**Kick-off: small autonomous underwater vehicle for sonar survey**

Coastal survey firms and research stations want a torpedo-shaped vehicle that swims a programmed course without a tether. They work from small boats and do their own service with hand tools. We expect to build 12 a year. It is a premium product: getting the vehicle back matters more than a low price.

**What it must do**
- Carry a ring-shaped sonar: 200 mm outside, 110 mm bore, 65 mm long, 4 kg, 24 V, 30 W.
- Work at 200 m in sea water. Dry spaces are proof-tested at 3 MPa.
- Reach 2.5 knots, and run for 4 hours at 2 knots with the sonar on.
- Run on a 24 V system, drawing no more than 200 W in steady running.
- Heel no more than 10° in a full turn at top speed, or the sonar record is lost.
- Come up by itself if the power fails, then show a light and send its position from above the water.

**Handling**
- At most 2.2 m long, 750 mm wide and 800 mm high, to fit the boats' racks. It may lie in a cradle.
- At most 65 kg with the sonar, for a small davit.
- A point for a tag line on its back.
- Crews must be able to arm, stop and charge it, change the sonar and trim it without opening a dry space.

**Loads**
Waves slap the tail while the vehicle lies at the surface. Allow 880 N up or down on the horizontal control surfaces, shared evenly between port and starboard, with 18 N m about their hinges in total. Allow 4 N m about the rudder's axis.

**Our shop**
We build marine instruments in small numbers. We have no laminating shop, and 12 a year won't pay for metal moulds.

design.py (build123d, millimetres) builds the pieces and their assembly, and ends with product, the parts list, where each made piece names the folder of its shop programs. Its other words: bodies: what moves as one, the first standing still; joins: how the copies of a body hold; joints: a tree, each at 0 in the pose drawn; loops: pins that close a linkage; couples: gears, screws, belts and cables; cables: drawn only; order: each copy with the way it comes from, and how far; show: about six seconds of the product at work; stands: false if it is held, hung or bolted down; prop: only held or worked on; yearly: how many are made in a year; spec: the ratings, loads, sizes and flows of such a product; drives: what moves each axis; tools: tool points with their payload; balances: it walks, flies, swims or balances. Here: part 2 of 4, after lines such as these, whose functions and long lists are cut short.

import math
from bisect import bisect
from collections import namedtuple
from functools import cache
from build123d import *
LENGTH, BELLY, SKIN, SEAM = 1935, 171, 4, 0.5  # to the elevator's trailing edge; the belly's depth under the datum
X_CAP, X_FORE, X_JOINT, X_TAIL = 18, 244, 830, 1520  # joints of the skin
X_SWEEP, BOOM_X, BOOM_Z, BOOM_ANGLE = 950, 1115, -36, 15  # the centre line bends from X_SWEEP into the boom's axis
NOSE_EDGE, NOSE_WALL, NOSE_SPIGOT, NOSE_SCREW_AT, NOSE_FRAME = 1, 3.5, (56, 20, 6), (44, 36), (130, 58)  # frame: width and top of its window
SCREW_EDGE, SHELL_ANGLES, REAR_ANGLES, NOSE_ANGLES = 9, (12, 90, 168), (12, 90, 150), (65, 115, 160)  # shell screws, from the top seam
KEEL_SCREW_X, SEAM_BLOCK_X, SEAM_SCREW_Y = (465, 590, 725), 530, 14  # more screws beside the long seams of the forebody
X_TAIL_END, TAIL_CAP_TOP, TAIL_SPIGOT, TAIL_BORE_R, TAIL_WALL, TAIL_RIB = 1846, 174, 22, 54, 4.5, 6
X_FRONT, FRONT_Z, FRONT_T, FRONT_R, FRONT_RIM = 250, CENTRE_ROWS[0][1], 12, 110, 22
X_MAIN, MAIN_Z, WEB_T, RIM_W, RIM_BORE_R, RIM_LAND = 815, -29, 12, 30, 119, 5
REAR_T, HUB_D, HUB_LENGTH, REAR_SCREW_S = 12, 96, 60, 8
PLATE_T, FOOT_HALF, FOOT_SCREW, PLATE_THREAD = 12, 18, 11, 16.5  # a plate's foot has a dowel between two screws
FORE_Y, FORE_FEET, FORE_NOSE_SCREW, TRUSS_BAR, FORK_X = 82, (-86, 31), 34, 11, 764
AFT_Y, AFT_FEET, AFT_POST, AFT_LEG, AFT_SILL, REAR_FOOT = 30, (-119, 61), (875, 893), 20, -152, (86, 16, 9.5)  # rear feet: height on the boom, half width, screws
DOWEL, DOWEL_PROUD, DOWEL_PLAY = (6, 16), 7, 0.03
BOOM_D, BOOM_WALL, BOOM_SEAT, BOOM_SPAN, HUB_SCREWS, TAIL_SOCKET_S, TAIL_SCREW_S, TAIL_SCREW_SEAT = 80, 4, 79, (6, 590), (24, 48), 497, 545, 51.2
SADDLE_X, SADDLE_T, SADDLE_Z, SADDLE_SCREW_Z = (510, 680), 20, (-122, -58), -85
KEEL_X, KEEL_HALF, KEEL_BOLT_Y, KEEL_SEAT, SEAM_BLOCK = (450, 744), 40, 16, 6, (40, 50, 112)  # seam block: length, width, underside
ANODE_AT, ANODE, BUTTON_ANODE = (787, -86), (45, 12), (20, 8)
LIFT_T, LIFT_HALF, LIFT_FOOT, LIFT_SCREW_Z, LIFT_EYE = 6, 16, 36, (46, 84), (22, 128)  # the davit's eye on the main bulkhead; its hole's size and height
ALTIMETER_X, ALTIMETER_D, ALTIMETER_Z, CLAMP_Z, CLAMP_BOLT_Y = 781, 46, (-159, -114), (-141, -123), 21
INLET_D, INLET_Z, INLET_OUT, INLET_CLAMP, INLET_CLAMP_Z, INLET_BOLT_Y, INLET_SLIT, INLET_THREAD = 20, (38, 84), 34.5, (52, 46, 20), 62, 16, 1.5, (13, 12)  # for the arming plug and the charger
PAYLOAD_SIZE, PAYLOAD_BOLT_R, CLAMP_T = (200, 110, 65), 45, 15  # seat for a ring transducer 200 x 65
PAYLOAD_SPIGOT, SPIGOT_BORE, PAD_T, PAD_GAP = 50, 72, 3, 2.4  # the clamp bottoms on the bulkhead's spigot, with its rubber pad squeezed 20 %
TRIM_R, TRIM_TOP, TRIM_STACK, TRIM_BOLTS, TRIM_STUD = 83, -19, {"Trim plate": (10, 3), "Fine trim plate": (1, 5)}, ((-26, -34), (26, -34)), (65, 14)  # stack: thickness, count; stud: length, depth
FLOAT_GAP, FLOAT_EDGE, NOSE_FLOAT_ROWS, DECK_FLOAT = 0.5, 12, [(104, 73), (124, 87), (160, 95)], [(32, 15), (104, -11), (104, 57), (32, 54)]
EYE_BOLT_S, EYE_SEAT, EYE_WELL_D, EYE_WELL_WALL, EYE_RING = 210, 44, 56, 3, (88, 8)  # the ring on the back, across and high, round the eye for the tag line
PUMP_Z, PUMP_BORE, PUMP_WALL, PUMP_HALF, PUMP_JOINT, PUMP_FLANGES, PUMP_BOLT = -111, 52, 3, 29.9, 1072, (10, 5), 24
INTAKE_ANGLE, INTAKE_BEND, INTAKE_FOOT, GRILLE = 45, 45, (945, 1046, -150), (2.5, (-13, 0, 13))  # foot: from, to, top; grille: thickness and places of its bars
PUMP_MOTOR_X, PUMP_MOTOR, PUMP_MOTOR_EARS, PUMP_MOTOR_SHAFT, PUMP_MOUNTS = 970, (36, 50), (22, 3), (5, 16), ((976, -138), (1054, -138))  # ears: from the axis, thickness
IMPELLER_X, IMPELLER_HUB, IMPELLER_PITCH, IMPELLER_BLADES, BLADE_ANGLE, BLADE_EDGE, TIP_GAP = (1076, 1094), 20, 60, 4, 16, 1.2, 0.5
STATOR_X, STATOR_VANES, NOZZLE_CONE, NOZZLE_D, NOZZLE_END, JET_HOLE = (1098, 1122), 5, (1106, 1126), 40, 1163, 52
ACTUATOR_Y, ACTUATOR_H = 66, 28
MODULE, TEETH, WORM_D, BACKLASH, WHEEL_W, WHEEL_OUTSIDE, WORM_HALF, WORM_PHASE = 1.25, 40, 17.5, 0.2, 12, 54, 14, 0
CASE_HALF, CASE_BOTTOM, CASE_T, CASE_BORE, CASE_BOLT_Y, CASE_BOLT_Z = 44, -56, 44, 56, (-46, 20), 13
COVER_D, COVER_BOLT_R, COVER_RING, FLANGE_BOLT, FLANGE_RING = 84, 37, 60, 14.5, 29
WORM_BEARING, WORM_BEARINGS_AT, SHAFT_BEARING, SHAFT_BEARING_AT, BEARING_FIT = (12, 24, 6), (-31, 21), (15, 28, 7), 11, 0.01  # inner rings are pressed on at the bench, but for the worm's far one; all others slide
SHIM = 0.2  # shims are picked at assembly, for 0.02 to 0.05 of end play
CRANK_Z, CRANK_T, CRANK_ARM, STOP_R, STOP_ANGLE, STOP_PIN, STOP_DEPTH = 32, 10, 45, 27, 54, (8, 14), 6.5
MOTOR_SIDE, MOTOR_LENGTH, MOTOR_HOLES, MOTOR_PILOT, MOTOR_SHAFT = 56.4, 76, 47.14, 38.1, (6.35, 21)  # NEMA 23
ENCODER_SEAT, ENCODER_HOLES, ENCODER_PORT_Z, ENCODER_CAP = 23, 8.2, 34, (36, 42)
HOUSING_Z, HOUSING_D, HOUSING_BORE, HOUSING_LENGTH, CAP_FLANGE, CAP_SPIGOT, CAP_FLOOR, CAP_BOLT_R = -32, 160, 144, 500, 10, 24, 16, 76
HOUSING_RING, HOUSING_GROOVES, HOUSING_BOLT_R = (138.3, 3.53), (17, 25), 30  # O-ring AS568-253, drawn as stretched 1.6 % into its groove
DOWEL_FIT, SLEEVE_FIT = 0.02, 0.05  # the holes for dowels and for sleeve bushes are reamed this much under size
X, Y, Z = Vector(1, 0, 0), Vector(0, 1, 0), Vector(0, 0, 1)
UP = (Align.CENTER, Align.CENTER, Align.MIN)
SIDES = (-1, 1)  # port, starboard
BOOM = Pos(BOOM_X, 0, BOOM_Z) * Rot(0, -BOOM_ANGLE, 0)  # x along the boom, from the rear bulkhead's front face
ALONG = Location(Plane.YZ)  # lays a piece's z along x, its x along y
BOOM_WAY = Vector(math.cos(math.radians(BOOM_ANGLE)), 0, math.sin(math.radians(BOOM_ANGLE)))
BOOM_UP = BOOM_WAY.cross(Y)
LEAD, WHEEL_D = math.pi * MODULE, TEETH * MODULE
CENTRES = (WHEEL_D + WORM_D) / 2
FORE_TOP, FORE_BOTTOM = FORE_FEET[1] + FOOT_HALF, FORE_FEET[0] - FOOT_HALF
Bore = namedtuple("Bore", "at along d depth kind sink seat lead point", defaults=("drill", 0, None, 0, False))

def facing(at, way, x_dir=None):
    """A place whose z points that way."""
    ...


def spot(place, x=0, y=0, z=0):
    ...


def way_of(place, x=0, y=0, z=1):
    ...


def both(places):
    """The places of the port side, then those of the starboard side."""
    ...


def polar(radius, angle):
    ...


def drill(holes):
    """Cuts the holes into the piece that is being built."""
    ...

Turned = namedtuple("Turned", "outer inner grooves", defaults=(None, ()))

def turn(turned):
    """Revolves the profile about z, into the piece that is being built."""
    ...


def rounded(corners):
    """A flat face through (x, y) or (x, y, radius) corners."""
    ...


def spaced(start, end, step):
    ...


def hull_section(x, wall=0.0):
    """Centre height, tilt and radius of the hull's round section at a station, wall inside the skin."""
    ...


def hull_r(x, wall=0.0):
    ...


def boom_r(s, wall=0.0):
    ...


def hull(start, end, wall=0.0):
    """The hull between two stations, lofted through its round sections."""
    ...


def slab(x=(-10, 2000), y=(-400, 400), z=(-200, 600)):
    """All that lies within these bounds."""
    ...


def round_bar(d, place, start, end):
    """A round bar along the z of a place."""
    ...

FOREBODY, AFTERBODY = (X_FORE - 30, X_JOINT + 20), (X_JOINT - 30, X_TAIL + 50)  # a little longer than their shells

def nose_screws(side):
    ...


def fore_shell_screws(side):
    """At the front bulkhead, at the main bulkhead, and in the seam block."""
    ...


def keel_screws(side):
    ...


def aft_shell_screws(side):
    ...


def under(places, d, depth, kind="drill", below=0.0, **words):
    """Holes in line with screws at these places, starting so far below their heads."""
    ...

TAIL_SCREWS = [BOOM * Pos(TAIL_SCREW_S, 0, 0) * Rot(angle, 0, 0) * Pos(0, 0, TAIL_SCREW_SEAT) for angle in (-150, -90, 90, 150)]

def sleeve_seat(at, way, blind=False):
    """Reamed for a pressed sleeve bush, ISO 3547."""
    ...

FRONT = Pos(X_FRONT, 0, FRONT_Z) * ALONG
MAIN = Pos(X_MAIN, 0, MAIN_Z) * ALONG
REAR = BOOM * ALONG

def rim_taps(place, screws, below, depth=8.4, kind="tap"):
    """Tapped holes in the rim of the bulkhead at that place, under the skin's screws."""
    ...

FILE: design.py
def mirrored(y, heights):
    """Points on a bulkhead, the same on both sides."""
    return [(side * y, z) for side in SIDES for z in heights]


def beside(feet, by):
    return [z + side * by for z in feet for side in SIDES]


def dowel_seats(points, thickness):
    """A dowel is pressed into the bulkhead."""
    return [Bore((*at, thickness), -Z, DOWEL[0] - DOWEL_FIT, thickness, "ream") for at in points]


def dowel_hole(at, way):
    """It slides into the piece that it locates."""
    return Bore(at, way, DOWEL[0] + DOWEL_PLAY, DOWEL_PROUD + 1, "ream", sink=DOWEL[0] + 1, point=True)


FORE_MID, AFT_MID = FORE_Y + PLATE_T / 2, AFT_Y + PLATE_T / 2
PAYLOAD_BOLTS = [polar(PAYLOAD_BOLT_R, angle) for angle in (30, 150, 270)]
HOUSING_BOLTS = [polar(HOUSING_BOLT_R, angle) for angle in (90, 200, 340)]  # uneven, so that the housing goes in upright only
FRONT_BOLTS, FRONT_DOWELS, FRONT_BOLT_SEAT = mirrored(FORE_MID, beside([0], FORE_NOSE_SCREW)), mirrored(FORE_MID, [0]), 6.5
PAYLOAD_LEAD, PAYLOAD_ROOM_R, NOSE_SEAT = (-64, 44), PAYLOAD_SIZE[0] / 2 + 1, X_FORE - SEAM / 2 - X_FRONT
FRONT_BULKHEAD = Turned([(PAYLOAD_SIZE[1] - 0.3, -PAYLOAD_SPIGOT, 1.5), (PAYLOAD_SIZE[1] - 0.3, -FRONT_RIM), (2 * FRONT_R, -FRONT_RIM, 1), (2 * FRONT_R, NOSE_SEAT),
                         *[(2 * hull_r(X_FRONT + z, SKIN + 0.15), z) for z in (NOSE_SEAT, FRONT_T)]], [(SPIGOT_BORE, -PAYLOAD_SPIGOT, 1), (SPIGOT_BORE, 0), (0, 0)])
FRONT_HOLES = [*[Bore((*at, 0), Z, 6.6, FRONT_T) for at in HOUSING_BOLTS], *[Bore((*at, 0), Z, 24, FRONT_T) for at in (*mirrored(-PAYLOAD_LEAD[0], PAYLOAD_LEAD[1:]), (0, 82), (0, -82))],
               *dowel_seats(FRONT_DOWELS, FRONT_T), *[Bore((*at, 0), Z, 6.6, FRONT_T, seat=(11, FRONT_BOLT_SEAT)) for at in FRONT_BOLTS]]
FRONT_TAPS = [*[Bore((*at, -PAYLOAD_SPIGOT), Z, 6, 14.5, "tap") for at in PAYLOAD_BOLTS], *rim_taps(FRONT, both(lambda side: fore_shell_screws(side)[:3]), SKIN + 0.15),
              *rim_taps(FRONT, both(nose_screws), hull_r(X_FORE - SCREW_EDGE) - FRONT_R, 10, "thread")]


def payload_room():
    with BuildSketch() as room:
        Circle(PAYLOAD_ROOM_R)
        Circle(FRONT_BULKHEAD.outer[0][0] / 2, mode=Mode.SUBTRACT)
    return room.face()


@cache
def make_front_bulkhead():
    """The payload hangs on its spigot while the clamp is off; the nose cone slides onto its rim."""
    with BuildPart() as bulkhead:
        turn(FRONT_BULKHEAD)
        extrude(payload_room(), FRONT_RIM, dir=-Z, mode=Mode.SUBTRACT)
        drill(FRONT_HOLES + FRONT_TAPS)
    return bulkhead.part


MAIN_FORE_FEET, MAIN_AFT_FEET = ([z - MAIN_Z for z in feet] for feet in (FORE_FEET, AFT_FEET))
MAIN_FORE_BOLTS, MAIN_AFT_BOLTS = mirrored(FORE_MID, beside(MAIN_FORE_FEET, FOOT_SCREW)), mirrored(AFT_MID, beside(MAIN_AFT_FEET, FOOT_SCREW))
MAIN_FORE_DOWELS, MAIN_AFT_DOWELS = mirrored(FORE_MID, MAIN_FORE_FEET), mirrored(AFT_MID, MAIN_AFT_FEET)
MAIN_INLET_BOLTS, MAIN_CLAMP_BOLTS = mirrored(INLET_BOLT_Y, [INLET_CLAMP_Z - MAIN_Z]), mirrored(CLAMP_BOLT_Y, [sum(CLAMP_Z) / 2 - MAIN_Z])
MAIN_LIFT_BOLTS = [(0, z - MAIN_Z) for z in LIFT_SCREW_Z]
ALTIMETER_LEAD_Z = ALTIMETER_Z[1] - 4.5
MAIN_VENTS = [*mirrored(62, [-82, 80]), *mirrored(97, [-18, 20]), (0, ALTIMETER_LEAD_Z - MAIN_Z)]
MAIN_HOLES = [*[Bore((*at, WEB_T), -Z, d, WEB_T) for d, points in ((6.6, MAIN_FORE_BOLTS + MAIN_AFT_BOLTS + MAIN_CLAMP_BOLTS), (22, MAIN_VENTS)) for at in points],
              *dowel_seats(MAIN_FORE_DOWELS + MAIN_AFT_DOWELS, WEB_T), *[Bore((*at, WEB_T), -Z, 6, WEB_T, "thread") for at in MAIN_INLET_BOLTS + MAIN_LIFT_BOLTS]]
MAIN_RIM_HOLES = [*rim_taps(MAIN, both(lambda side: fore_shell_screws(side)[3:6]), SKIN + 0.15), *rim_taps(MAIN, both(lambda side: aft_shell_screws(side)[:3]), SKIN + 0.15, 14, "thread")]
MAIN_RIM = [(z, round(r, 2), round(centre - MAIN_Z, 2)) for z in (RIM_LAND, RIM_W) for centre, _, r in [hull_section(X_MAIN + z, SKIN + 0.25)]]  # z, radius and centre where the cone begins and ends


def main_window():
    """The housing's plugs are mated through it. Its edges are broken on both faces."""
    return rounded([(-66, -66, 22), (66, -66, 22), (66, 58, 14), (-66, 58, 14)])


@cache
def make_main_bulkhead():
    """Its rim follows the shoulder: steep on the back, and level at the belly."""
    land, end = (Wire.make_circle(r, Plane((0, centre, z))) for z, r, centre in MAIN_RIM)
    with BuildPart() as bulkhead:
        extrude(Face(land), RIM_LAND, dir=-Z)
        add(Solid.make_loft([land, end], ruled=True))
        with Locations((0, 0, WEB_T)):
            Cylinder(RIM_BORE_R, RIM_W, align=UP, mode=Mode.SUBTRACT)
        extrude(main_window(), WEB_T, dir=Z, mode=Mode.SUBTRACT)
        drill(MAIN_HOLES + MAIN_RIM_HOLES)
    return bulkhead.part


LIFT_HOLES = [Bore((0, z, 0), Z, 6.6, LIFT_T, sink=13.44) for z in LIFT_SCREW_Z]


def lifting_eye_face():
    (bore, high), half = LIFT_EYE, LIFT_HALF
    with BuildSketch() as plate:
        add(rounded([(-half, LIFT_FOOT, 5), (half, LIFT_FOOT, 5), (half, high + half, half - 0.5), (-half, high + half, half - 0.5)]))
        with Locations((0, high)):
            Circle(bore / 2, mode=Mode.SUBTRACT)
    return plate.face()


@cache
def make_lifting_eye():
    """For the davit's hook. It lies on the main bulkhead's front face, and rises through the fore shells' upper seam."""
    with BuildPart() as eye:
        extrude(lifting_eye_face(), LIFT_T, dir=Z)
        drill(LIFT_HOLES)
    return eye.part


REAR_FEET = beside([0], REAR_FOOT[0])
REAR_AFT_BOLTS = mirrored(AFT_MID, beside(REAR_FEET, REAR_FOOT[2]))
REAR_CASE_BOLTS = [(side * ACTUATOR_Y + z, ACTUATOR_H + y) for side in SIDES for y in CASE_BOLT_Y for z in beside([0], CASE_BOLT_Z)]
REAR_DOWELS = [*mirrored(AFT_MID, REAR_FEET), *mirrored(ACTUATOR_Y, [ACTUATOR_H + y for y in CASE_BOLT_Y])]
BOOM_BORE = BOOM_D - 2 * BOOM_WALL
REAR_BULKHEAD = Turned([(2 * boom_r(0, SKIN + 0.25), 0), (2 * boom_r(REAR_T, SKIN + 0.25), REAR_T), (HUB_D, REAR_T), (HUB_D, HUB_LENGTH, 1)],
                       [(BOOM_BORE, 0, 1), (BOOM_BORE, BOOM_SPAN[0]), (BOOM_SEAT + 0.1, BOOM_SPAN[0]), (BOOM_SEAT + 0.1, HUB_LENGTH, 1)])
HUB_SCREW_AT = [Pos(0, 0, s) * Rot(0, 0, angle) * facing((HUB_D / 2, 0, 0), X) for s in HUB_SCREWS for angle in (30, 150, 270)]
REAR_HOLES = [*[Bore((*at, 0), Z, 6.6, REAR_T) for at in REAR_AFT_BOLTS + REAR_CASE_BOLTS], *dowel_seats(REAR_DOWELS, REAR_T),
              *[Bore((*at, 0), Z, 24, REAR_T) for at in ((0, 82), *mirrored(62, [-60]), *mirrored(82, [16]))]]
JET_H = round((PUMP_Z - spot(BOOM, REAR_T / 2).Z) / BOOM_UP.Z, 1)
REAR_RIM_HOLES = [*rim_taps(REAR, both(lambda side: aft_shell_screws(side)[3:6]), SKIN + 0.25, 9.6), *under(HUB_SCREW_AT, 4.5, (HUB_D - BOOM_SEAT) / 2 + 0.5)]


def jet_window():
    """The pump's nozzle passes through it."""
    return Pos(0, JET_H) * Face(Wire.make_circle(JET_HOLE / 2))


@cache
def make_rear_bulkhead():
    with BuildPart() as bulkhead:
        turn(REAR_BULKHEAD)
        extrude(jet_window(), REAR_T, dir=Z, mode=Mode.SUBTRACT)
        drill(REAR_HOLES + REAR_RIM_HOLES)
    return bulkhead.part


EYE_BOLT = BOOM * Pos(EYE_BOLT_S, 0, EYE_SEAT)
BOOM_TUBE = Turned([(BOOM_SEAT, BOOM_SPAN[0], 0.8), (BOOM_SEAT, HUB_LENGTH + 1), (BOOM_D, HUB_LENGTH + 1), (BOOM_D, TAIL_SOCKET_S - 3), (BOOM_SEAT, TAIL_SOCKET_S - 3), (BOOM_SEAT, BOOM_SPAN[1], 0.8)],
                   [(BOOM_BORE, s) for s in BOOM_SPAN])  # both seats are turned: tube as it comes is 0.6 off
BOOM_HOLES = [*under(HUB_SCREW_AT, 4, BOOM_WALL + 1, "thread", below=(HUB_D - BOOM_SEAT) / 2), *under([REAR.inverse() * EYE_BOLT], 10, BOOM_WALL + 1, "thread", below=EYE_SEAT - BOOM_D / 2),
              *under([REAR.inverse() * place for place in TAIL_SCREWS], 4, BOOM_WALL + 1, "thread", below=TAIL_SCREW_SEAT - BOOM_SEAT / 2)]


@cache
def make_boom_tube():
    with BuildPart() as tube:
        turn(BOOM_TUBE)
        drill(BOOM_HOLES)
    return tube.part


@cache
def make_eye_bolt():
    """DIN 444 M10 x 50. Its 10 mm hole takes the tag line, but not the davit's hook."""
    with BuildPart() as bolt:
        turn(Turned([(10, -15, 1), (10, 28)]))
        with Locations(Pos(0, 0, 35) * Rot(90, 0, 0)):
            Cylinder(10, 12)
            Cylinder(5, 12, mode=Mode.SUBTRACT)
    return bolt.part


def eye_ring_section(angle):
    """The well's wall and the bead on top of it, which lies on the skin; about the eye bolt's axis, from the boom's."""
    def at(r, over=None, height=EYE_SEAT - 2):
        x, y = polar(r, angle)
        return Vector(x, y, height if over is None else math.sqrt((boom_r(EYE_BOLT_S + x) + 0.2) ** 2 - y * y) + over)
    outer, wall, high = EYE_RING[0] / 2, EYE_WELL_D / 2, EYE_RING[1]
    bore = wall - EYE_WELL_WALL
    corners = [at(wall, 0), at(wall), at(bore), at(bore, 2)]
    return Wire([*[Edge.make_line(a, b) for a, b in zip(corners, corners[1:])], Edge.make_spline([corners[-1], at(bore + 3, 0.85 * high), at((bore + outer) / 2, high), at(outer - 3, 0.8 * high), at(outer, 0)], parameters=list(range(5))),
                 Edge.make_spline([at(outer, 0), at((outer + wall) / 2, 0), corners[0]], parameters=list(range(3)))])


@cache
def make_eye_ring():
    """A well round the eye bolt, which clamps it on the boom tube. Its bead keeps the tag line off the shells' edges."""
    half = Solid.make_loft([eye_ring_section(angle) for angle in spaced(0, 180, 10)])
    with BuildPart() as ring:
        add(half)
        mirror(half, Plane.XZ)
        add(round_bar(EYE_WELL_D - EYE_WELL_WALL, Pos(), BOOM_D / 2 - 3, EYE_SEAT))
        add(round_bar(BOOM_D, ALONG, -EYE_WELL_D, EYE_WELL_D), mode=Mode.SUBTRACT)
        drill([Bore((0, y, EYE_SEAT), -Z, d, 10) for y, d in ((0, 10.6), (-19, 5), (19, 5))])
    return ring.part


# The lengthwise plates are drawn flat, x aft and y up; their z points to port.
Foot = namedtuple("Foot", "middle way screws")  # an end that butts on a bulkhead; way: into the plate; screws: from its middle


def plate_place(side, inside):
    return Pos(0, side * inside + PLATE_T * (side > 0), 0) * Rot(90, 0, 0)


def on_boom(s, h):
    point = spot(BOOM, s, 0, h)
    return point.X, point.Z


def foot_holes(feet):
    holes = []
    for foot in feet:
        middle = Vector(*foot.middle, PLATE_T / 2)
        holes += [dowel_hole(middle, foot.way), *[Bore(middle + foot.way.cross(Z) * side * foot.screws, foot.way, 6, PLATE_THREAD, "tap") for side in SIDES]]
    return holes


def bay(nodes, play):
    """The window between the truss's bars through these nodes."""
    with BuildSketch() as window:
        add(rounded(nodes))
        offset(amount=-TRUSS_BAR / 2 - play, kind=Kind.INTERSECTION)
        fillet(window.vertices(), 6)
    return window.face()


FORE_PLATE_FEET = [Foot((X_FRONT + FRONT_T, FRONT_Z), X, FORE_NOSE_SCREW), *[Foot((X_MAIN, z), -X, FOOT_SCREW) for z in FORE_FEET]]
FORE_PLATE_HOLES = [*foot_holes(FORE_PLATE_FEET), Bore((*ANODE_AT, PLATE_T), -Z, 6, PLATE_T, "thread"), *[Bore((x, SADDLE_SCREW_Z, PLATE_T), -Z, 6.6, PLATE_T) for x in SADDLE_X]]


FORE_CHIN, FORE_SILL = FRONT_Z - 46, FORE_BOTTOM + 14


def fore_plate_bays(play=0.0):
    front, (first, second), top, chin, sill = X_FRONT + FRONT_T + 18, SADDLE_X, FORE_TOP - TRUSS_BAR / 2, FORE_CHIN + 2, FORE_SILL
    return [bay(nodes, play) for nodes in ([(front, top), (first - 4, top), (front, chin)], [(first - 4, top), (first - 4, sill), (front, chin)], [(first + 4, top), (second - 4, top), (second - 4, sill - 8)],
                                           [(first + 4, top), (second - 4, sill - 8), (first + 4, sill)], [(second + 4, top - 4), (FORK_X - 9, top - 4), (FORK_X - 9, sill), (second + 4, sill)])]


def fore_plate_face():
    """A truss with a post at each saddle; its aft end is open beside the housing's plugs."""
    front, (first, second), low, high = X_FRONT + FRONT_T, SADDLE_X, FORE_FEET[0] + FOOT_HALF, FORE_FEET[1] - FOOT_HALF
    with BuildSketch() as plate:
        add(rounded([(front, FORE_TOP), (front, FORE_CHIN), (first - 10, FORE_SILL - 5, 40), (second, FORE_BOTTOM, 40), (X_MAIN, FORE_BOTTOM), (X_MAIN, low), (FORK_X, low, 8), (FORK_X, high, 8), (X_MAIN, high), (X_MAIN, FORE_TOP)]))
        add(fore_plate_bays(), mode=Mode.SUBTRACT)
    return plate.face()


AFT_PLATE_FEET = [*[Foot((X_MAIN + WEB_T, z), X, FOOT_SCREW) for z in AFT_FEET], *[Foot(on_boom(0, h), -Vector(BOOM_WAY.X, BOOM_WAY.Z), REAR_FOOT[2]) for h in REAR_FEET]]
AFT_PLATE_HOLES = [*foot_holes(AFT_PLATE_FEET), *[Bore((*at, PLATE_T), -Z, 4.5, PLATE_T) for at in PUMP_MOUNTS]]


def aft_plate_face():
    """Two legs and a post: the actuator lies between the legs behind the post, and the housing's plugs ahead of it. The lower leg carries the pump."""
    front, (ahead, behind), (low, high) = X_MAIN + WEB_T, AFT_POST, (z + side * FOOT_HALF for z, side in zip(AFT_FEET, SIDES))
    inner, outer, foot, knee = REAR_FOOT[0] - REAR_FOOT[1], REAR_FOOT[0] + REAR_FOOT[1], 2 * FOOT_HALF, PUMP_MOUNTS[1][0]
    return rounded([(front, high), (front, high - foot), (ahead, high - foot, 12), (ahead, low + foot, 12), (front, low + foot), (front, low), (front + 26, low, 40), (behind + 30, AFT_SILL, 40), (knee, AFT_SILL, 40),
                    on_boom(0, -outer), on_boom(0, -inner), (knee, AFT_SILL + AFT_LEG + 5, 40), (behind, AFT_SILL + AFT_LEG + 5, 22), (behind, high - 4 - AFT_LEG, 14),
                    (*on_boom(-60, inner + 15), 20), (*on_boom(-22, inner), 10), on_boom(0, inner), on_boom(0, outer), (knee, on_boom(0, outer)[1], 60)])


@cache
def make_fore_plate():
    with BuildPart() as plate:
        extrude(fore_plate_face(), PLATE_T, dir=Z)
        drill(FORE_PLATE_HOLES)
    return plate.part


@cache
def make_aft_plate():
    with BuildPart() as plate:
        extrude(aft_plate_face(), PLATE_T, dir=Z)
        drill(AFT_PLATE_HOLES)
    return plate.part


SADDLE_HOLES = [*[Bore((y, z, SADDLE_T / 2), X * math.copysign(1, -y), 6, 14.5, "tap") for y, z in mirrored(FORE_Y, [SADDLE_SCREW_Z])],
                *[Bore((*at, SADDLE_T / 2), Y, 6, 15, "thread") for at in mirrored(KEEL_BOLT_Y, SADDLE_Z[:1])]]


def saddle_face():
    low, high = SADDLE_Z
    with BuildSketch() as saddle:
        add(rounded([(-FORE_Y, high, 1), (-FORE_Y, low + 22, 10), (-46, low, 10), (46, low, 10), (FORE_Y, low + 22, 10), (FORE_Y, high, 1)]))
        with Locations((0, HOUSING_Z)):
            Circle(HOUSING_D / 2 + 0.05, mode=Mode.SUBTRACT)
    return saddle.face()


@cache
def make_saddle():
    with BuildPart() as saddle:
        extrude(saddle_face(), SADDLE_T, dir=Z)
        drill(SADDLE_HOLES)
    return saddle.part


def cones(rows):
    """A back that lies under the skin, through rows of (station, radius, y and z of the centre)."""
    return Solid.make_loft([Wire.make_circle(r, Plane((x, y, z), -Z, X)) for x, r, y, z in rows], ruled=True)


def under_skin(stations, wall, place=Pos()):
    """Such rows, wall inside the skin, for a piece that lies at that place."""
    rows = []
    for x in stations:
        _, tilt, r = hull_section(x, wall)
        lean = r * math.sin(math.radians(tilt))
        belly, back = (centre + way * reach * math.cos(math.radians(angle)) for way in SIDES for centre, angle, reach in [hull_section(x + way * lean, wall)])
        middle = spot(place.inverse(), x, 0, (belly + back) / 2)
        rows.append((x, *(round(v, 2) for v in (min((back - belly) / 2, r), middle.Y, middle.Z))))
    return rows


KEEL, KEEL_BASE = Rot(180, 0, 0), -SADDLE_Z[0]  # it is drawn belly up
KEEL_ROWS = under_skin(spaced(*KEEL_X, 25), SKIN + 0.2, KEEL)
KEEL_BOLTS = [(x, side * KEEL_BOLT_Y) for x in SADDLE_X for side in SIDES]
KEEL_HOLES = [Bore((*at, BELLY), -Z, 6.6, BELLY - KEEL_BASE, seat=(11, BELLY - KEEL_BASE - KEEL_SEAT)) for at in KEEL_BOLTS]
KEEL_TAPS = rim_taps(KEEL, both(keel_screws), SKIN + 0.2, 7.8)


@cache
def make_keel():
    """Its weight rights the vehicle, and both fore shells are screwed to it along their lower seam. On deck it passes the load from the belly to the saddles."""
    with BuildPart() as keel:
        add(cones(KEEL_ROWS))
        add(slab(y=(-KEEL_HALF, KEEL_HALF), z=(KEEL_BASE, BELLY)), mode=Mode.INTERSECT)
        drill(KEEL_HOLES + KEEL_TAPS)
    return keel.part


SEAM_SCREWS = [fore_shell_screws(side)[6] for side in SIDES]


def seam_block_face(play=0.0):
    with BuildSketch() as plan:
        with Locations((SEAM_BLOCK_X, 0)):
            RectangleRounded(SEAM_BLOCK[0] + 2 * play, SEAM_BLOCK[1] + 2 * play, 11 + play)
    return plan.face()


@cache
def make_seam_block():
    """It ties the fore shells together at their upper seam."""
    with BuildPart() as block:
        add(cones(under_skin(beside([SEAM_BLOCK_X], SEAM_BLOCK[0]), SKIN + 0.2)))
        extrude(Pos(0, 0, SEAM_BLOCK[2]) * seam_block_face(), BELLY, dir=Z, mode=Mode.INTERSECT)
        drill(under(SEAM_SCREWS, 6, 10, below=SKIN - 0.5))
    return block.part


CLAMP_LENGTH = CLAMP_T + PAD_GAP + PAYLOAD_SIZE[2] - PAYLOAD_SPIGOT
PAYLOAD_CLAMP = Turned([(140, 0, 2), (140, CLAMP_T, 0.5), (PAYLOAD_SIZE[1] - 0.3, CLAMP_T), (PAYLOAD_SIZE[1] - 0.3, CLAMP_LENGTH, 1.5)], [(50, 0, 1), (50, CLAMP_LENGTH, 1)])
PAYLOAD_CLAMP_HOLES = [*[Bore((*at, 0), Z, 6.6, CLAMP_LENGTH) for at in PAYLOAD_BOLTS], *[Bore((*at, 0), Z, 8, TRIM_STUD[1] + 2, "tap") for at in TRIM_BOLTS]]


@cache
def make_payload_clamp():
    with BuildPart() as clamp:
        turn(PAYLOAD_CLAMP)
        drill(PAYLOAD_CLAMP_HOLES)
    return clamp.part


def trim_face():
    """The vehicle is trimmed level in sea water, with its nose off between trials. The studs take any stack to 38; a fine plate is worth 1.5 deg at rest."""
    with BuildSketch() as plate:
        Circle(TRIM_R)
        with Locations((0, TRIM_TOP)):
            Rectangle(2 * TRIM_R, TRIM_R, align=(Align.CENTER, Align.MAX), mode=Mode.INTERSECT)
        fillet(plate.vertices().group_by(Axis.Y)[-1], 5)
        with Locations(*TRIM_BOLTS):
            Circle(4.5, mode=Mode.SUBTRACT)
        with Locations(PAYLOAD_BOLTS[2]):
            Circle(6, mode=Mode.SUBTRACT)
    return plate.face()


@cache
def make_trim_plate(name):
    with BuildPart() as plate:
        extrude(trim_face(), TRIM_STACK[name][0], dir=Z)
    return plate.part


INLET_CLAMP_HOLES = [Bore((0, side * INLET_BOLT_Y, INLET_CLAMP[2] / 2), X, 6.6, INLET_CLAMP[0]) for side in SIDES]


def inlet_clamp_face():
    with BuildSketch() as collar:
        RectangleRounded(*INLET_CLAMP[:2], 2, align=(Align.MIN, Align.CENTER))
        with Locations((INLET_OUT, 0)):
            Circle(INLET_D / 2, mode=Mode.SUBTRACT)
    return collar.face()


@cache
def make_inlet_clamp():
    """One of the two screws that hold it to the main bulkhead draws the slit shut on the charging socket."""
    with BuildPart() as collar:
        extrude(inlet_clamp_face(), INLET_CLAMP[2], dir=Z)
        drill(INLET_CLAMP_HOLES)
        with Locations((INLET_OUT, 0, 0)):
            Box(INLET_SLIT, *INLET_CLAMP[1:], align=(Align.CENTER, Align.MIN, Align.MIN), mode=Mode.SUBTRACT)
    return collar.part


CLAMP_H, CLAMP_BACK, CLAMP_FRONT = CLAMP_Z[1] - CLAMP_Z[0], X_MAIN - ALTIMETER_X, ALTIMETER_D / 2 + 12
ALTIMETER_CLAMP_HOLES = [*[Bore((CLAMP_BACK, side * CLAMP_BOLT_Y, CLAMP_H / 2), -X, 6, 15, "tap") for side in SIDES], Bore((-CLAMP_FRONT, 0, CLAMP_H / 2), X, 6, 13, "thread")]


def altimeter_clamp_face():
    with BuildSketch() as clamp:
        with Locations((CLAMP_BACK, 0)):
            RectangleRounded(CLAMP_BACK + CLAMP_FRONT, 2 * AFT_Y, 3, align=(Align.MAX, Align.CENTER))
        Circle(ALTIMETER_D / 2 + 0.1, mode=Mode.SUBTRACT)
    return clamp.face()


@cache
def make_altimeter_clamp():
    with BuildPart() as clamp:
        extrude(altimeter_clamp_face(), CLAMP_H, dir=Z)
        drill(ALTIMETER_CLAMP_HOLES)
    return clamp.part


# ---------------------------------------------------------------- Buoyancy
# With its payload the vehicle weighs 53.0 kg and displaces 53.4 kg of sea water, so it comes up when it stops. Both centres lie at station 784, the weight 24 under the buoyancy.

FLOAT_WALL = SKIN + FLOAT_GAP
FLOAT_X, FLANK_X = (X_FRONT + FRONT_T + 1, 320, 380, 450, 530, 590, 630, 670, 710, 750, 780, X_MAIN - 7), (846, 880, 915, 950, 1005, 1050, 1090)
QUARTER = {side: Rot(-90 * side, 0, 0) for side in SIDES}  # side and flank floats are drawn upright like the top float, and turned a quarter to their side
TOP_FLOAT, SIDE_FLOAT, FLANK_FLOAT = under_skin(FLOAT_X, FLOAT_WALL), *({side: under_skin(stations, wall, QUARTER[side]) for side in SIDES} for stations, wall in ((FLOAT_X, FLOAT_WALL), (FLANK_X, FLOAT_WALL + 1)))
SIDE_BASE, PAD_BASE, SIDE_FLOAT_Z, FLANK_BASE = FORE_Y + PLATE_T, FORE_Y + 0.2, (SADDLE_SCREW_Z + 7, FORE_TOP - 0.2), AFT_Y + PLATE_T
CORNER_FLOAT_X, CORNER_LEG, CORNER_TIP, CORNER_WAY = (285, 750), 47, 2, 15  # its outer corner is cut off, as a way for the payload's lead
FLANK_BOTTOM, FLANK_STEP = [(X_JOINT, -16), (880, -16, 11), (925, -46), (1000, -26)], 74  # over the leads and the motor can; from there aft, at this height on the boom, over the gear case
AFT_FLOAT_T, AFT_FLOAT_X, AFT_FLOAT_BOTTOM, CRANK_ROOM, CAN_GROOVE_SIZE = 2 * AFT_Y - 0.2, (889, 920, 950, 980, 1010, 1040, 1070), -56, (-72, 46), (46, 6.5)  # room: on the boom, its front and top


def float_plan(rows, base):
    """A float's edge is cut square, where it would run out thin."""
    return rounded([(x, y + way * math.sqrt(r * r - (base + FLOAT_EDGE - z) ** 2)) for way in SIDES for x, r, y, z in rows[::way]])


@cache
def make_top_float():
    with BuildPart() as block:
        add(cones(TOP_FLOAT))
        extrude(Pos(0, 0, FORE_TOP) * float_plan(TOP_FLOAT, FORE_TOP), BELLY, dir=Z, mode=Mode.INTERSECT)
        extrude(Pos(0, 0, SEAM_BLOCK[2]) * seam_block_face(0.5), BELLY, dir=Z, mode=Mode.SUBTRACT)
    return block.part


def quarter_plan(rows, base, side, corners):
    """What lies within these corners, in the hull's x and z, of a float on that side."""
    with BuildSketch() as plan:
        add(float_plan(rows[side], base))
        add(rounded([(x, -side * z, *r) for x, z, *r in corners]), mode=Mode.INTERSECT)
    return plan.face()


def side_plan(side):
    low, high = SIDE_FLOAT_Z
    return quarter_plan(SIDE_FLOAT, SIDE_BASE, side, [(X_FORE, low), (X_JOINT, low), (X_JOINT, high), (X_FORE, high)])


def side_pads(side):
    """They fill the fore plate's bays."""
    return [QUARTER[side].inverse() * Pos(0, side * PAD_BASE, 0) * Rot(90, 0, 0) * window for window in fore_plate_bays(FLOAT_GAP)]


@cache
def make_side_float(side):
    with BuildPart() as block:
        add(cones(SIDE_FLOAT[side]) & slab(z=(SIDE_BASE, BELLY)))
        for pad in side_pads(side):
            extrude(pad, SIDE_BASE - PAD_BASE, dir=Z)
        extrude(side_plan(side), BELLY, dir=Z, mode=Mode.INTERSECT)
    return block.part


def corner_section():
    """From the corner between the fore plate and the top float."""
    half = [(-CORNER_WAY, 0), (CORNER_TIP - CORNER_LEG, 0), (CORNER_TIP - CORNER_LEG, -CORNER_TIP)]
    return half + [corner[::-1] for corner in half[::-1]]


@cache
def make_corner_float():
    with BuildPart() as block:
        extrude(rounded(corner_section()), (CORNER_FLOAT_X[1] - CORNER_FLOAT_X[0]) / 2, both=True)
    return block.part


def flank_plan(side):
    over_case = [(x, BOOM_Z + (x - BOOM_X) * BOOM_WAY.Z / BOOM_WAY.X + FLANK_STEP / BOOM_WAY.X) for x in (FLANK_BOTTOM[-1][0], BOOM_X)]
    return quarter_plan(FLANK_FLOAT, FLANK_BASE, side, [*FLANK_BOTTOM, (*over_case[0], 11), over_case[1], (BOOM_X, BELLY), (X_JOINT, BELLY)])


@cache
def make_flank_float(side):
    """It lies outside the aft plate, over the actuator."""
    with BuildPart() as block:
        add(cones(FLANK_FLOAT[side]))
        extrude(Pos(0, 0, FLANK_BASE) * flank_plan(side), BELLY, dir=Z, mode=Mode.INTERSECT)
    return block.part


def aft_float_face():
    """It fills the room between the aft plates over the pump and the cranks, and is drawn flat like them."""
    back, (front, high) = [(x, z + math.sqrt(r * r - AFT_Y ** 2)) for x, r, _, z in under_skin(AFT_FLOAT_X, FLOAT_WALL + 1)], CRANK_ROOM
    corner, end = on_boom(front, high), on_boom(-14, high)
    return rounded([*back, end, (*corner, 11), (corner[0], AFT_FLOAT_BOTTOM), (back[0][0], AFT_FLOAT_BOTTOM)])


def can_groove():
    with BuildSketch() as groove:
        with Locations(Pos(BOOM_X, BOOM_Z) * Rot(0, 0, BOOM_ANGLE) * Pos(CRANK_ROOM[0] + 24, ACTUATOR_H - CENTRES)):
            RectangleRounded(130, CAN_GROOVE_SIZE[0], 11, align=(Align.MAX, Align.CENTER))
    return groove.face()


@cache
def make_aft_float():
    with BuildPart() as block:
        extrude(aft_float_face(), AFT_FLOAT_T, dir=Z)
        for z in (0, AFT_FLOAT_T):
            extrude(Pos(0, 0, z) * can_groove(), CAN_GROOVE_SIZE[1], both=True, mode=Mode.SUBTRACT)
    return block.part


FLOAT_BORE, FLOAT_JOINT, FLOAT_STEP, FLOAT_END, COLLAR_SPAN = BOOM_D + 0.3, 250, 374, 495, (18.2, 62)
CONE_FLOAT = Turned([(2 * boom_r(s, FLOAT_WALL + 0.5), s) for s in spaced(COLLAR_SPAN[1] + 0.2, FLOAT_JOINT, 20)], [(FLOAT_BORE, COLLAR_SPAN[1] + 0.2, 1), (FLOAT_BORE, FLOAT_JOINT)])
NOSE_FLOAT = Turned([(2 * r, x) for x, r in NOSE_FLOAT_ROWS], [(20, NOSE_FLOAT_ROWS[k][0]) for k in (0, -1)])
TRIM_ROOM = TRIM_TOP + 2
CONE_FLOAT_HOLES = [Bore((0, 70, EYE_BOLT_S), -Y, EYE_WELL_D + 1, 43), Bore(spot(REAR.inverse(), NOZZLE_END + 20, 0, PUMP_Z), way_of(REAR.inverse(), *X), NOZZLE_D + 6, 60)]  # for the eye's well, and the jet's way
BOOM_FLOAT = Turned([*[(2 * boom_r(s, FLOAT_WALL + 0.5), s) for s in (FLOAT_JOINT, 270, 290, FLOAT_STEP)], (2 * TAIL_BORE_R - 1, FLOAT_STEP), (2 * TAIL_BORE_R - 1, FLOAT_END, 2)],
                    [(FLOAT_BORE, FLOAT_JOINT, 1), (FLOAT_BORE, FLOAT_END)])


def collar_face():
    """Half a ring, notched for the heads of the hub's screws. Two of them lift out, to let a key at the actuators' screws; the jet passes between them."""
    with BuildSketch() as collar:
        Circle(round(boom_r(COLLAR_SPAN[1], SKIN + 0.3), 1))
        Circle(HUB_D / 2 + 0.5, mode=Mode.SUBTRACT)
        with PolarLocations(HUB_D / 2, 6, 30):
            Circle(8, mode=Mode.SUBTRACT)
        with Locations((0.25, 0)):
            Rectangle(BELLY, 2 * BELLY, align=(Align.MIN, Align.CENTER), mode=Mode.INTERSECT)
        Rectangle(NOZZLE_D / 2 + 4, BELLY, align=(Align.MIN, Align.MAX), mode=Mode.SUBTRACT)
    return collar.face()


@cache
def make_collar_float():
    with BuildPart() as block:
        extrude(collar_face(), COLLAR_SPAN[1] - COLLAR_SPAN[0], dir=Z)
    return block.part


@cache
def make_nose_float():
    """Its flat underside lies over the trim plates."""
    with BuildPart() as block:
        turn(NOSE_FLOAT)
        add(slab((-BELLY, BELLY), (-BELLY, TRIM_ROOM), (0, X_FORE)), mode=Mode.SUBTRACT)
    return block.part

DECK_FLOAT_HALF = NOSE_FRAME[0] / 2 - 1


@cache
def make_deck_float():
    """A wedge on the nose float's face, which fills the tip over the chin; x aft and y up."""
    with BuildPart() as block:
        extrude(rounded(DECK_FLOAT), DECK_FLOAT_HALF, both=True)
    return block.part


@cache
def make_cone_float():
    with BuildPart() as block:
        turn(CONE_FLOAT)
        drill(CONE_FLOAT_HOLES)
    return block.part


@cache
def make_boom_float():
    with BuildPart() as block:
        turn(BOOM_FLOAT)
    return block.part


CORE_FLOAT = Turned([(BOOM_BORE - 0.3, s, 2) for s in (BOOM_SPAN[0] + 4, BOOM_SPAN[1] - 5)])
CORE_WEB, CORE_CHANNEL = 24, (-23, 10)  # a channel on each side, for a pushrod and a lead
CORE_FLOAT_HOLES = [Bore((0, BOOM_BORE / 2, EYE_BOLT_S), -Y, 14, 11, point=True)]  # for the eye bolt's tip


@cache
def make_core_float():
    with BuildPart() as block:
        turn(CORE_FLOAT)
        for side in SIDES:
            add(slab((side * CORE_WEB / 2, side * BOOM_D), CORE_CHANNEL), mode=Mode.SUBTRACT)
        drill(CORE_FLOAT_HOLES)
    return block.part


# ---------------------------------------------------------------- Pump jet
# It draws through a grille in the belly and blows aft from the belly's knee, under the boom. Its pieces are drawn in hull sizes; shaft and impeller along z, at their stations.
# At 4200 rpm and 0.21 N m it drives 5.5 l/s through the 40 mm nozzle at 4.4 m/s: 25 N at rest, and 17 N at the top speed of 2.5 knots, for 115 W. Cruising at 2 knots takes 62 W.

PUMP = Pos(0, 0, PUMP_Z) * ALONG
PUMP_OUTSIDE, PUMP_SHAFT_D, PUMP_SOCKET, IMPELLER_PIN = PUMP_BORE + 2 * PUMP_WALL, 7.95, (14, PUMP_MOTOR_X + 3, PUMP_MOTOR_X + 22), 3
IMPELLER_MID, PUMP_SET_SCREW_X, PUMP_FLAT = sum(IMPELLER_X) / 2, PUMP_MOTOR_X + 12, 2
PUMP_SCREWS = both(lambda side: [facing((x, side * (AFT_Y + PLATE_T), z), side * Y) for x, z in PUMP_MOUNTS])
NOZZLE_SCREWS = [PUMP * Pos(a * PUMP_BOLT, b * PUMP_BOLT, PUMP_JOINT + PUMP_FLANGES[1]) for a in SIDES for b in SIDES]
NOZZLE_SEAT = sleeve_seat((0, 0, STATOR_X[0] - 2), Z, True)
PUMP_MOTOR_SCREWS = [facing((PUMP_MOTOR_X - PUMP_MOTOR_EARS[1], side * PUMP_MOTOR_EARS[0], PUMP_Z), -X) for side in SIDES]


def intake(d):
    """The duct from the belly to the pump's joint: a slope, a bend and a level end."""
    end = PUMP_JOINT - PUMP_FLANGES[0] + 2
    with BuildLine(Plane.XZ) as path:
        Line((PUMP_JOINT, PUMP_Z), (end, PUMP_Z))
        CenterArc((end, PUMP_Z - INTAKE_BEND), INTAKE_BEND, 90, INTAKE_ANGLE)
        x, z = polar(INTAKE_BEND, 90 + INTAKE_ANGLE)
        PolarLine((end + x, PUMP_Z - INTAKE_BEND + z), 90, 180 + INTAKE_ANGLE)
    return Solid.sweep(Face(Wire.make_circle(d / 2, Plane((PUMP_JOINT, 0, PUMP_Z), -Z, X))), path.wire())


def pump_flange(start, end):
    return Solid.extrude(PUMP * Pos(0, 0, start) * rounded([(a * PUMP_HALF, b * PUMP_HALF, 5) for a, b in ((-1, -1), (1, -1), (1, 1), (-1, 1))]), X * (end - start))


@cache
def make_pump_housing():
    """Intake with its grille, the motor's plate and the shaft's boss. Its foot closes the opening in the skin."""
    (start, end, top), (bar, bars), across, mount = INTAKE_FOOT, GRILLE, beside([0], PUMP_HALF), PUMP_MOUNTS[1]
    water = intake(PUMP_BORE) - [slab(y=beside([y], bar / 2), z=(-200, top - 1)) for y in bars]
    plate = rounded([(side * (PUMP_MOTOR_EARS[0] + 5), *corner) for side in SIDES for corner in [(top,), (PUMP_Z + 13, 12)][::side]])
    with BuildPart() as housing:
        add([intake(PUMP_OUTSIDE), pump_flange(PUMP_JOINT - PUMP_FLANGES[0], PUMP_JOINT), slab((start, end), across, (-200, top)), slab((PUMP_MOTOR_X, PUMP_MOTOR_X + 12), across, (top, PUMP_Z - 14)),
             Solid.extrude(Plane.YZ.offset(PUMP_MOTOR_X) * plate, 8 * X), round_bar(15, PUMP, PUMP_SOCKET[2] + 2, mount[0] - 20),
             slab((mount[0] - 6, PUMP_JOINT - PUMP_FLANGES[0]), across, (mount[1] - 6, mount[1] + 14))])
        add(hull(*AFTERBODY, FLOAT_WALL), mode=Mode.INTERSECT)
        add(water, mode=Mode.SUBTRACT)
        drill([Bore((PUMP_MOTOR_X, 0, PUMP_Z), X, PUMP_SOCKET[0] + 2.2, 9, sink=PUMP_SOCKET[0] + 3.2), Bore((PUMP_SOCKET[2], 0, PUMP_Z), X, PUMP_SHAFT_D + 0.85, 30),
               Bore((PUMP_JOINT, 0, PUMP_Z), -X, PUMP_BORE + PUMP_WALL + 0.3, 2.2), *under(NOZZLE_SCREWS, 2.3, PUMP_FLANGES[0] - 1, below=PUMP_FLANGES[1]),
               *under(PUMP_MOTOR_SCREWS, 2.3, 8, below=PUMP_MOTOR_EARS[1]), *under(PUMP_SCREWS, 3.3, 11, below=PLATE_T)])
    return housing.part


@cache
def make_pump_nozzle():
    """The impeller's barrel, the vanes that take out the swirl and carry the shaft's bush, and the nozzle."""
    (wide, narrow), (start, end), lip = NOZZLE_CONE, STATOR_X, NOZZLE_D + 5
    with BuildPart() as nozzle:
        turn(Turned([(PUMP_BORE + PUMP_WALL, PUMP_JOINT - 2, 0.4), (PUMP_BORE + PUMP_WALL, PUMP_JOINT), (PUMP_OUTSIDE, PUMP_JOINT), (PUMP_OUTSIDE, wide), (lip, narrow), (lip, NOZZLE_END, 1)],
                    [(PUMP_BORE, PUMP_JOINT - 2), (PUMP_BORE, wide), (NOZZLE_D, narrow), (NOZZLE_D, NOZZLE_END)]))
        add(PUMP.inverse() * pump_flange(PUMP_JOINT, PUMP_JOINT + PUMP_FLANGES[1]) - round_bar(PUMP_BORE + 1, Pos(), PUMP_JOINT, wide))
        turn(Turned([(IMPELLER_HUB, start - 2), (IMPELLER_HUB, wide), (15, end - 6), (3, end + 14)]))
        vane = Solid.extrude(Plane.XZ.offset(1) * rounded([(2, start), (PUMP_BORE / 2 + 1, start), (PUMP_BORE / 2 + 1, wide), (NOZZLE_D / 2 + 2, end), (2, end)]), 2 * Y)
        with PolarLocations(0, STATOR_VANES, 90):
            add(vane)
        drill([NOZZLE_SEAT, *under([PUMP.inverse() * place for place in NOZZLE_SCREWS], 3.4, PUMP_FLANGES[1])])
    return nozzle.part


PUMP_SHAFT = Turned([(PUMP_SOCKET[0], PUMP_SOCKET[1], 0.5), (PUMP_SOCKET[0], PUMP_SOCKET[2], 0.5), (PUMP_SHAFT_D, PUMP_SOCKET[2]), (PUMP_SHAFT_D, STATOR_X[0] + 9, 0.6)])
PUMP_SHAFT_HOLES = [Bore((0, 0, PUMP_SOCKET[1]), Z, PUMP_MOTOR_SHAFT[0] + DOWEL_PLAY, PUMP_MOTOR_SHAFT[1] - 2, "ream", sink=PUMP_MOTOR_SHAFT[0] + 1, point=True),
                    Bore((0, PUMP_SOCKET[0] / 2, PUMP_SET_SCREW_X), -Y, 4, 5.6, "thread"), Bore((PUMP_SHAFT_D / 2, 0, IMPELLER_MID), -X, IMPELLER_PIN - DOWEL_FIT, PUMP_SHAFT_D, "ream")]


@cache
def make_pump_shaft():
    with BuildPart() as shaft:
        turn(PUMP_SHAFT)
        drill(PUMP_SHAFT_HOLES)
    return shaft.part


@cache
def make_impeller():
    """Left-handed blades: turning right-handed about the jet's way, they drive the water aft."""
    (start, end), root, tip = IMPELLER_X, IMPELLER_HUB / 2 - 1, PUMP_BORE / 2 - TIP_GAP
    wrap, half = 360 * (end - start - 2) / IMPELLER_PITCH, BLADE_ANGLE / 2
    with BuildSketch(Plane.XY.offset(start + 1)) as section:
        with BuildLine():
            ThreePointArc(polar(tip, -half), (tip, 0), polar(tip, half))
            Polyline(polar(tip, half), polar(root, 1.5 * half), polar(root, -1.5 * half), polar(tip, -half))
        make_face()
    vane = Solid.extrude_linear_with_rotation(section.sketch.face(), (0, 0, start + 1), Z * (end - start - 2), -wrap)
    spare = half - 360 * BLADE_EDGE / IMPELLER_PITCH
    vane &= Rot(0, 0, -wrap - spare) * Solid.make_cylinder(PUMP_BORE, end - start, Plane.XY.offset(start), wrap + 2 * spare)  # its edges are blunt
    with BuildPart() as impeller:
        turn(Turned([(12, start - 8), (IMPELLER_HUB, start), (IMPELLER_HUB, end)], [(8.15, start - 8, 0.4), (8.15, end, 0.4)]))
        with PolarLocations(0, IMPELLER_BLADES, 180 / IMPELLER_BLADES + wrap / 2):
            add(vane)
        drill([Bore((IMPELLER_HUB / 2, 0, IMPELLER_MID), -X, IMPELLER_PIN + 0.1, IMPELLER_HUB + 0.2, lead=0.2)])
    return impeller.part


@cache
def make_pump_stator():
    """Flooded brushless motor, its face at z = 0."""
    (d, length), (ear, thick) = PUMP_MOTOR, PUMP_MOTOR_EARS
    with BuildPart() as motor:
        turn(Turned([(d, -length, 3), (d, 0), (PUMP_SOCKET[0] + 2, 0), (PUMP_SOCKET[0] + 2, 2, 0.3)]))
        with BuildSketch():
            SlotCenterToCenter(2 * ear, 9)
        extrude(amount=-thick)
        drill([*[Bore((side * ear, 0, 0), -Z, 3.2, thick) for side in SIDES], Bore((0, 0, 2), -Z, PUMP_MOTOR_SHAFT[0] + 0.05, length - 2), Bore((0, 0, -7.95), -Z, 18, 32.1)])
    return motor.part


@cache
def make_pump_rotor():
    d, length = PUMP_MOTOR_SHAFT
    with BuildPart() as rotor:
        turn(Turned([(d, -45), (d, -40), (17, -40), (17, -8), (d, -8), (d, length, 0.3)]))
        add(slab((-5, 5), (PUMP_FLAT, 5), (6, 30)), mode=Mode.SUBTRACT)
    return rotor.part


# ---------------------------------------------------------------- Actuators
# Stepper 1 N m at 200 rpm x 40 x 0.4 = 16 N m at 30 deg/s; the worm's lead angle of 4.1 deg holds the surface without a brake.
# The gears run in grease. The throated wheel bears along a line: 220 MPa at 9 N m and 360 at the stall torque of 24 (DIN 3996), where CuSn12 takes 425.
# The worm's thrust, 960 N at stall, goes into one of two angular-contact bearings, which stand face to face.

COVER_BOLTS = [polar(COVER_BOLT_R, angle) for angle in (45, 135, 225, 315)]
FLANGE_BOLTS = [(a * FLANGE_BOLT, b * FLANGE_BOLT) for a in SIDES for b in SIDES]
MOTOR_BOLTS = [(a * MOTOR_HOLES / 2, b * MOTOR_HOLES / 2) for a in SIDES for b in SIDES]
WORM_AXIS = Pos(-CASE_HALF, -CENTRES, 0) * ALONG  # z along the worm, from the case's front face
WORM_SEAT_END = CASE_HALF + WORM_BEARINGS_AT[1] + WORM_BEARING[2]
FACE_GROOVE = (2.6, 1.5)  # for 2 mm cord: 25 % squeeze


def case_cover_holes(side):
    return [Bore((*at, side * CASE_T / 2), -side * Z, 4, 8.2, "tap") for at in COVER_BOLTS]


WORM_BORES = [Bore(spot(WORM_AXIS), X, WORM_BEARING[1] + 0.02, WORM_SEAT_END, sink=WORM_BEARING[1] + 1), Bore(spot(WORM_AXIS), X, 19, WORM_SEAT_END + 1.5)]
CASE_FRONT_HOLES = [Bore(spot(WORM_AXIS, *at), X, 4, 9.7, "tap") for at in FLANGE_BOLTS]
CASE_BACK_HOLES = [*[Bore((CASE_HALF, y, z), -X, 6, 11.6, "tap") for z, y in mirrored(CASE_BOLT_Z, CASE_BOLT_Y)], *[dowel_hole((CASE_HALF, y, 0), -X) for y in CASE_BOLT_Y]]


def case_face():
    return rounded([(-CASE_HALF, CASE_BOTTOM, 2), (CASE_HALF, CASE_BOTTOM, 2), (CASE_HALF, CASE_HALF, 16), (-CASE_HALF, CASE_HALF, 42)])


@cache
def make_gear_case():
    with BuildPart() as case:
        extrude(case_face(), CASE_T / 2, both=True)
        for side in SIDES:
            drill([Bore((0, 0, side * CASE_T / 2), -side * Z, CASE_BORE, CASE_T / 2, sink=CASE_BORE + 1), *case_cover_holes(side)])
        for place, ring in ((facing((0, 0, CASE_T / 2), -Z), COVER_RING), (facing((0, 0, -CASE_T / 2), Z), COVER_RING), (WORM_AXIS, FLANGE_RING)):
            with BuildSketch(Plane(place)):
                Circle(ring / 2 - 0.1 + FACE_GROOVE[0])
                Circle(ring / 2 - 0.1, mode=Mode.SUBTRACT)
            extrude(amount=FACE_GROOVE[1], mode=Mode.SUBTRACT)
        drill(WORM_BORES + CASE_FRONT_HOLES + CASE_BACK_HOLES)
    return case.part


COVER_SPIGOT = [(CASE_BORE - 0.04, SHAFT_BEARING_AT, 0.6), (CASE_BORE - 0.04, CASE_T / 2), (COVER_D, CASE_T / 2, 0.4)]
SHIM_AT = SHAFT_BEARING_AT + SHAFT_BEARING[2]
COVER_SEAT = [(SHAFT_BEARING[1] + BEARING_FIT, SHAFT_BEARING_AT, 0.5), (SHAFT_BEARING[1] + BEARING_FIT, SHIM_AT + SHIM), (24, SHIM_AT + SHIM)]
COVER_SCREW_Z, COVER_TOP, SEAL = CASE_T / 2 + 5, CRANK_Z - 1, (15, 24, 5)
OUTPUT_COVER = Turned([*COVER_SPIGOT, (COVER_D, COVER_TOP, 1)], [*COVER_SEAT, (24, 19.5), (15.6, 19.5), (15.6, COVER_TOP - 6), (SEAL[1], COVER_TOP - 6), (SEAL[1], COVER_TOP, (1, 0.35))])
STOP_PINS = [polar(STOP_R, side * STOP_ANGLE - 90) for side in SIDES]
OUTPUT_COVER_HOLES = [*[Bore((*at, COVER_TOP), -Z, 4.5, COVER_TOP - CASE_T / 2, seat=(7.5, COVER_TOP - COVER_SCREW_Z)) for at in COVER_BOLTS],
                      *[Bore((*at, COVER_TOP), -Z, STOP_PIN[0] - DOWEL_FIT, STOP_DEPTH, "blind ream") for at in STOP_PINS]]
ENCODER_COVER = Turned([*COVER_SPIGOT, (COVER_D, COVER_SCREW_Z, 0.5), (ENCODER_CAP[0], COVER_SCREW_Z), (ENCODER_CAP[0], ENCODER_CAP[1], 1)],
                       [*COVER_SEAT, (24, ENCODER_SEAT), (10, ENCODER_SEAT), (10, ENCODER_CAP[1] - 4), (0, ENCODER_CAP[1] - 4)])
ENCODER_SCREWS = [(0, side * ENCODER_HOLES) for side in SIDES]
ENCODER_PORT = facing((2 - ENCODER_CAP[0] / 2, 0, ENCODER_PORT_Z), -X)
ENCODER_COVER_HOLES = [*[Bore((*at, CASE_T / 2), Z, 4.5, 5) for at in COVER_BOLTS], *[Bore((*at, ENCODER_SEAT), Z, 2, 5.2, "tap") for at in ENCODER_SCREWS]]
ENCODER_PORT_HOLES = [*under([ENCODER_PORT], 13, 2, below=-2), *under([ENCODER_PORT], 8, 13, "thread")]


@cache
def make_output_cover():
    with BuildPart() as cover:
        turn(OUTPUT_COVER)
        drill(OUTPUT_COVER_HOLES)
    return cover.part


@cache
def make_encoder_cover():
    with BuildPart() as cover:
        turn(ENCODER_COVER)
        drill(ENCODER_COVER_HOLES + ENCODER_PORT_HOLES)
    return cover.part


WHEEL_SEAT, KEY, KEY_Z, CRANK_BORE, MAGNET = 17, (5, 5, 12), 1.5, 14, (6, 3)
SHAFT_END, JOURNAL = -SHIM_AT, SHAFT_BEARING[0] + BEARING_FIT
OUTPUT_SHAFT = Turned([(JOURNAL, SHAFT_END, 0.5), (JOURNAL, -SHAFT_BEARING_AT), (19, -SHAFT_BEARING_AT, 0.3), (19, -WHEEL_W / 2, 0.3), (WHEEL_SEAT + 0.03, -WHEEL_W / 2), (WHEEL_SEAT + 0.03, SHAFT_BEARING_AT, (0.8, 0.25)),
                       (JOURNAL, SHAFT_BEARING_AT), (JOURNAL, CRANK_Z, (1, 0.3)), (CRANK_BORE - 0.02, CRANK_Z), (CRANK_BORE - 0.02, CRANK_Z + CRANK_T, 0.5)],
                      [(MAGNET[0] + 0.1, SHAFT_END), (MAGNET[0] + 0.1, SHAFT_END + 2), (0, SHAFT_END + 2)])
OUTPUT_SHAFT_HOLES = [Bore((CRANK_BORE / 2, 0, CRANK_Z + CRANK_T / 2), -X, 5 - DOWEL_FIT, CRANK_BORE, "ream")]
KEY_FLOOR = WHEEL_SEAT / 2 - 3


def key_face():
    with BuildSketch() as key:
        SlotOverall(KEY[2], KEY[0])
    return key.face()


KEY_PLACE = facing((KEY_FLOOR, 0, KEY_Z), X, Z)


@cache
def make_output_shaft():
    with BuildPart() as shaft:
        turn(OUTPUT_SHAFT)
        extrude(KEY_PLACE * key_face(), 6, dir=X, mode=Mode.SUBTRACT)
        drill(OUTPUT_SHAFT_HOLES)
    return shaft.part


@cache
def make_key():
    with BuildPart() as key:
        extrude(key_face(), KEY[1], dir=Z)
    return key.part


WHEEL_HUB, KEYWAY_TO = (28, 10), 10.8


def wheel_section(z):
    """The teeth in a plane beside the middle one, where they wrap round the worm; a tooth on +x."""
    def reach(worm_r):
        return CENTRES - math.sqrt(worm_r ** 2 - z * z)
    pitch_r, shift = WHEEL_D / 2, reach(WORM_D / 2) - WHEEL_D / 2
    tip_r, root_r, wrap = min(reach(WORM_D / 2 - MODULE), WHEEL_OUTSIDE / 2), reach(WORM_D / 2 + 1.25 * MODULE), math.asin(z / (WORM_D / 2))
    pressure = math.atan(math.tan(math.radians(20)) * math.cos(wrap))
    involute = lambda r: math.tan(a := math.acos(min(pitch_r * math.cos(pressure) / r, 1))) - a
    half = lambda r: math.degrees((LEAD / 2 - BACKLASH + 2 * shift * math.tan(pressure)) / WHEEL_D + involute(pitch_r) - involute(r))
    radii, step, twist = [root_r + (tip_r - root_r) * k / 4 for k in range(5)], 360 / TEETH, math.degrees(wrap * MODULE / WHEEL_D)
    edges = []
    for angle in (k * step + twist for k in range(TEETH)):
        rising, falling = ([(*polar(r, angle + side * half(r)), z) for r in radii[::-side]] for side in SIDES)
        edges += [Edge.make_spline([Vector(p) for p in rising]), Edge.make_line(rising[-1], falling[0]), Edge.make_spline([Vector(p) for p in falling]),
                  Edge.make_line(falling[-1], (*polar(root_r, angle + step - half(root_r)), z))]
    return Wire(edges)


@cache
def make_worm_wheel():
    with BuildPart() as wheel:
        add(Solid.make_loft([wheel_section(z) for z in spaced(-WHEEL_W / 2, WHEEL_W / 2, 3)]))
        turn(Turned([(WHEEL_HUB[0], 0), (*WHEEL_HUB, 0.5)]))
        drill([Bore((0, 0, -WHEEL_W / 2), Z, WHEEL_SEAT, WHEEL_W, sink=WHEEL_SEAT + 1.2), Bore((0, 0, WHEEL_HUB[1]), -Z, WHEEL_SEAT, 5, sink=WHEEL_SEAT + 1)])
        Box(KEYWAY_TO, KEY[0] + 0.02, 40, align=(Align.MIN, Align.CENTER, Align.CENTER), mode=Mode.SUBTRACT)
    return wheel.part


WORM_TIP, WORM_ROOT, WORM_NECK, WORM_TONGUE = WORM_D + 2 * MODULE, WORM_D - 2.5 * MODULE, 14.3, (4, -39.5, -34.5)  # z from the wheel's centre
WORM_JOURNALS = [(WORM_BEARING[0] + BEARING_FIT, WORM_TONGUE[1], WORM_BEARINGS_AT[0] + WORM_BEARING[2]), (WORM_BEARING[0] - BEARING_FIT, WORM_BEARINGS_AT[1], WORM_BEARINGS_AT[1] + WORM_BEARING[2])]
WORM_GAP = [(r, (LEAD / 4 + (r - WORM_D / 2) * math.tan(math.radians(20)))) for r in (WORM_ROOT / 2, WORM_TIP / 2 + 0.3)]  # radius, half width


def worm_blank():
    (tight, start, near), (sliding, far, end) = WORM_JOURNALS
    return Turned([(tight, start, 0.6), (tight, near), (WORM_NECK, near, 0.2), (WORM_NECK, -WORM_HALF, 0.5), (WORM_TIP, -WORM_HALF, 1.5), (WORM_TIP, WORM_HALF, 1.5), (WORM_NECK, WORM_HALF, 0.5),
                   (WORM_NECK, far, 0.2), (sliding, far), (sliding, end, 0.6)])
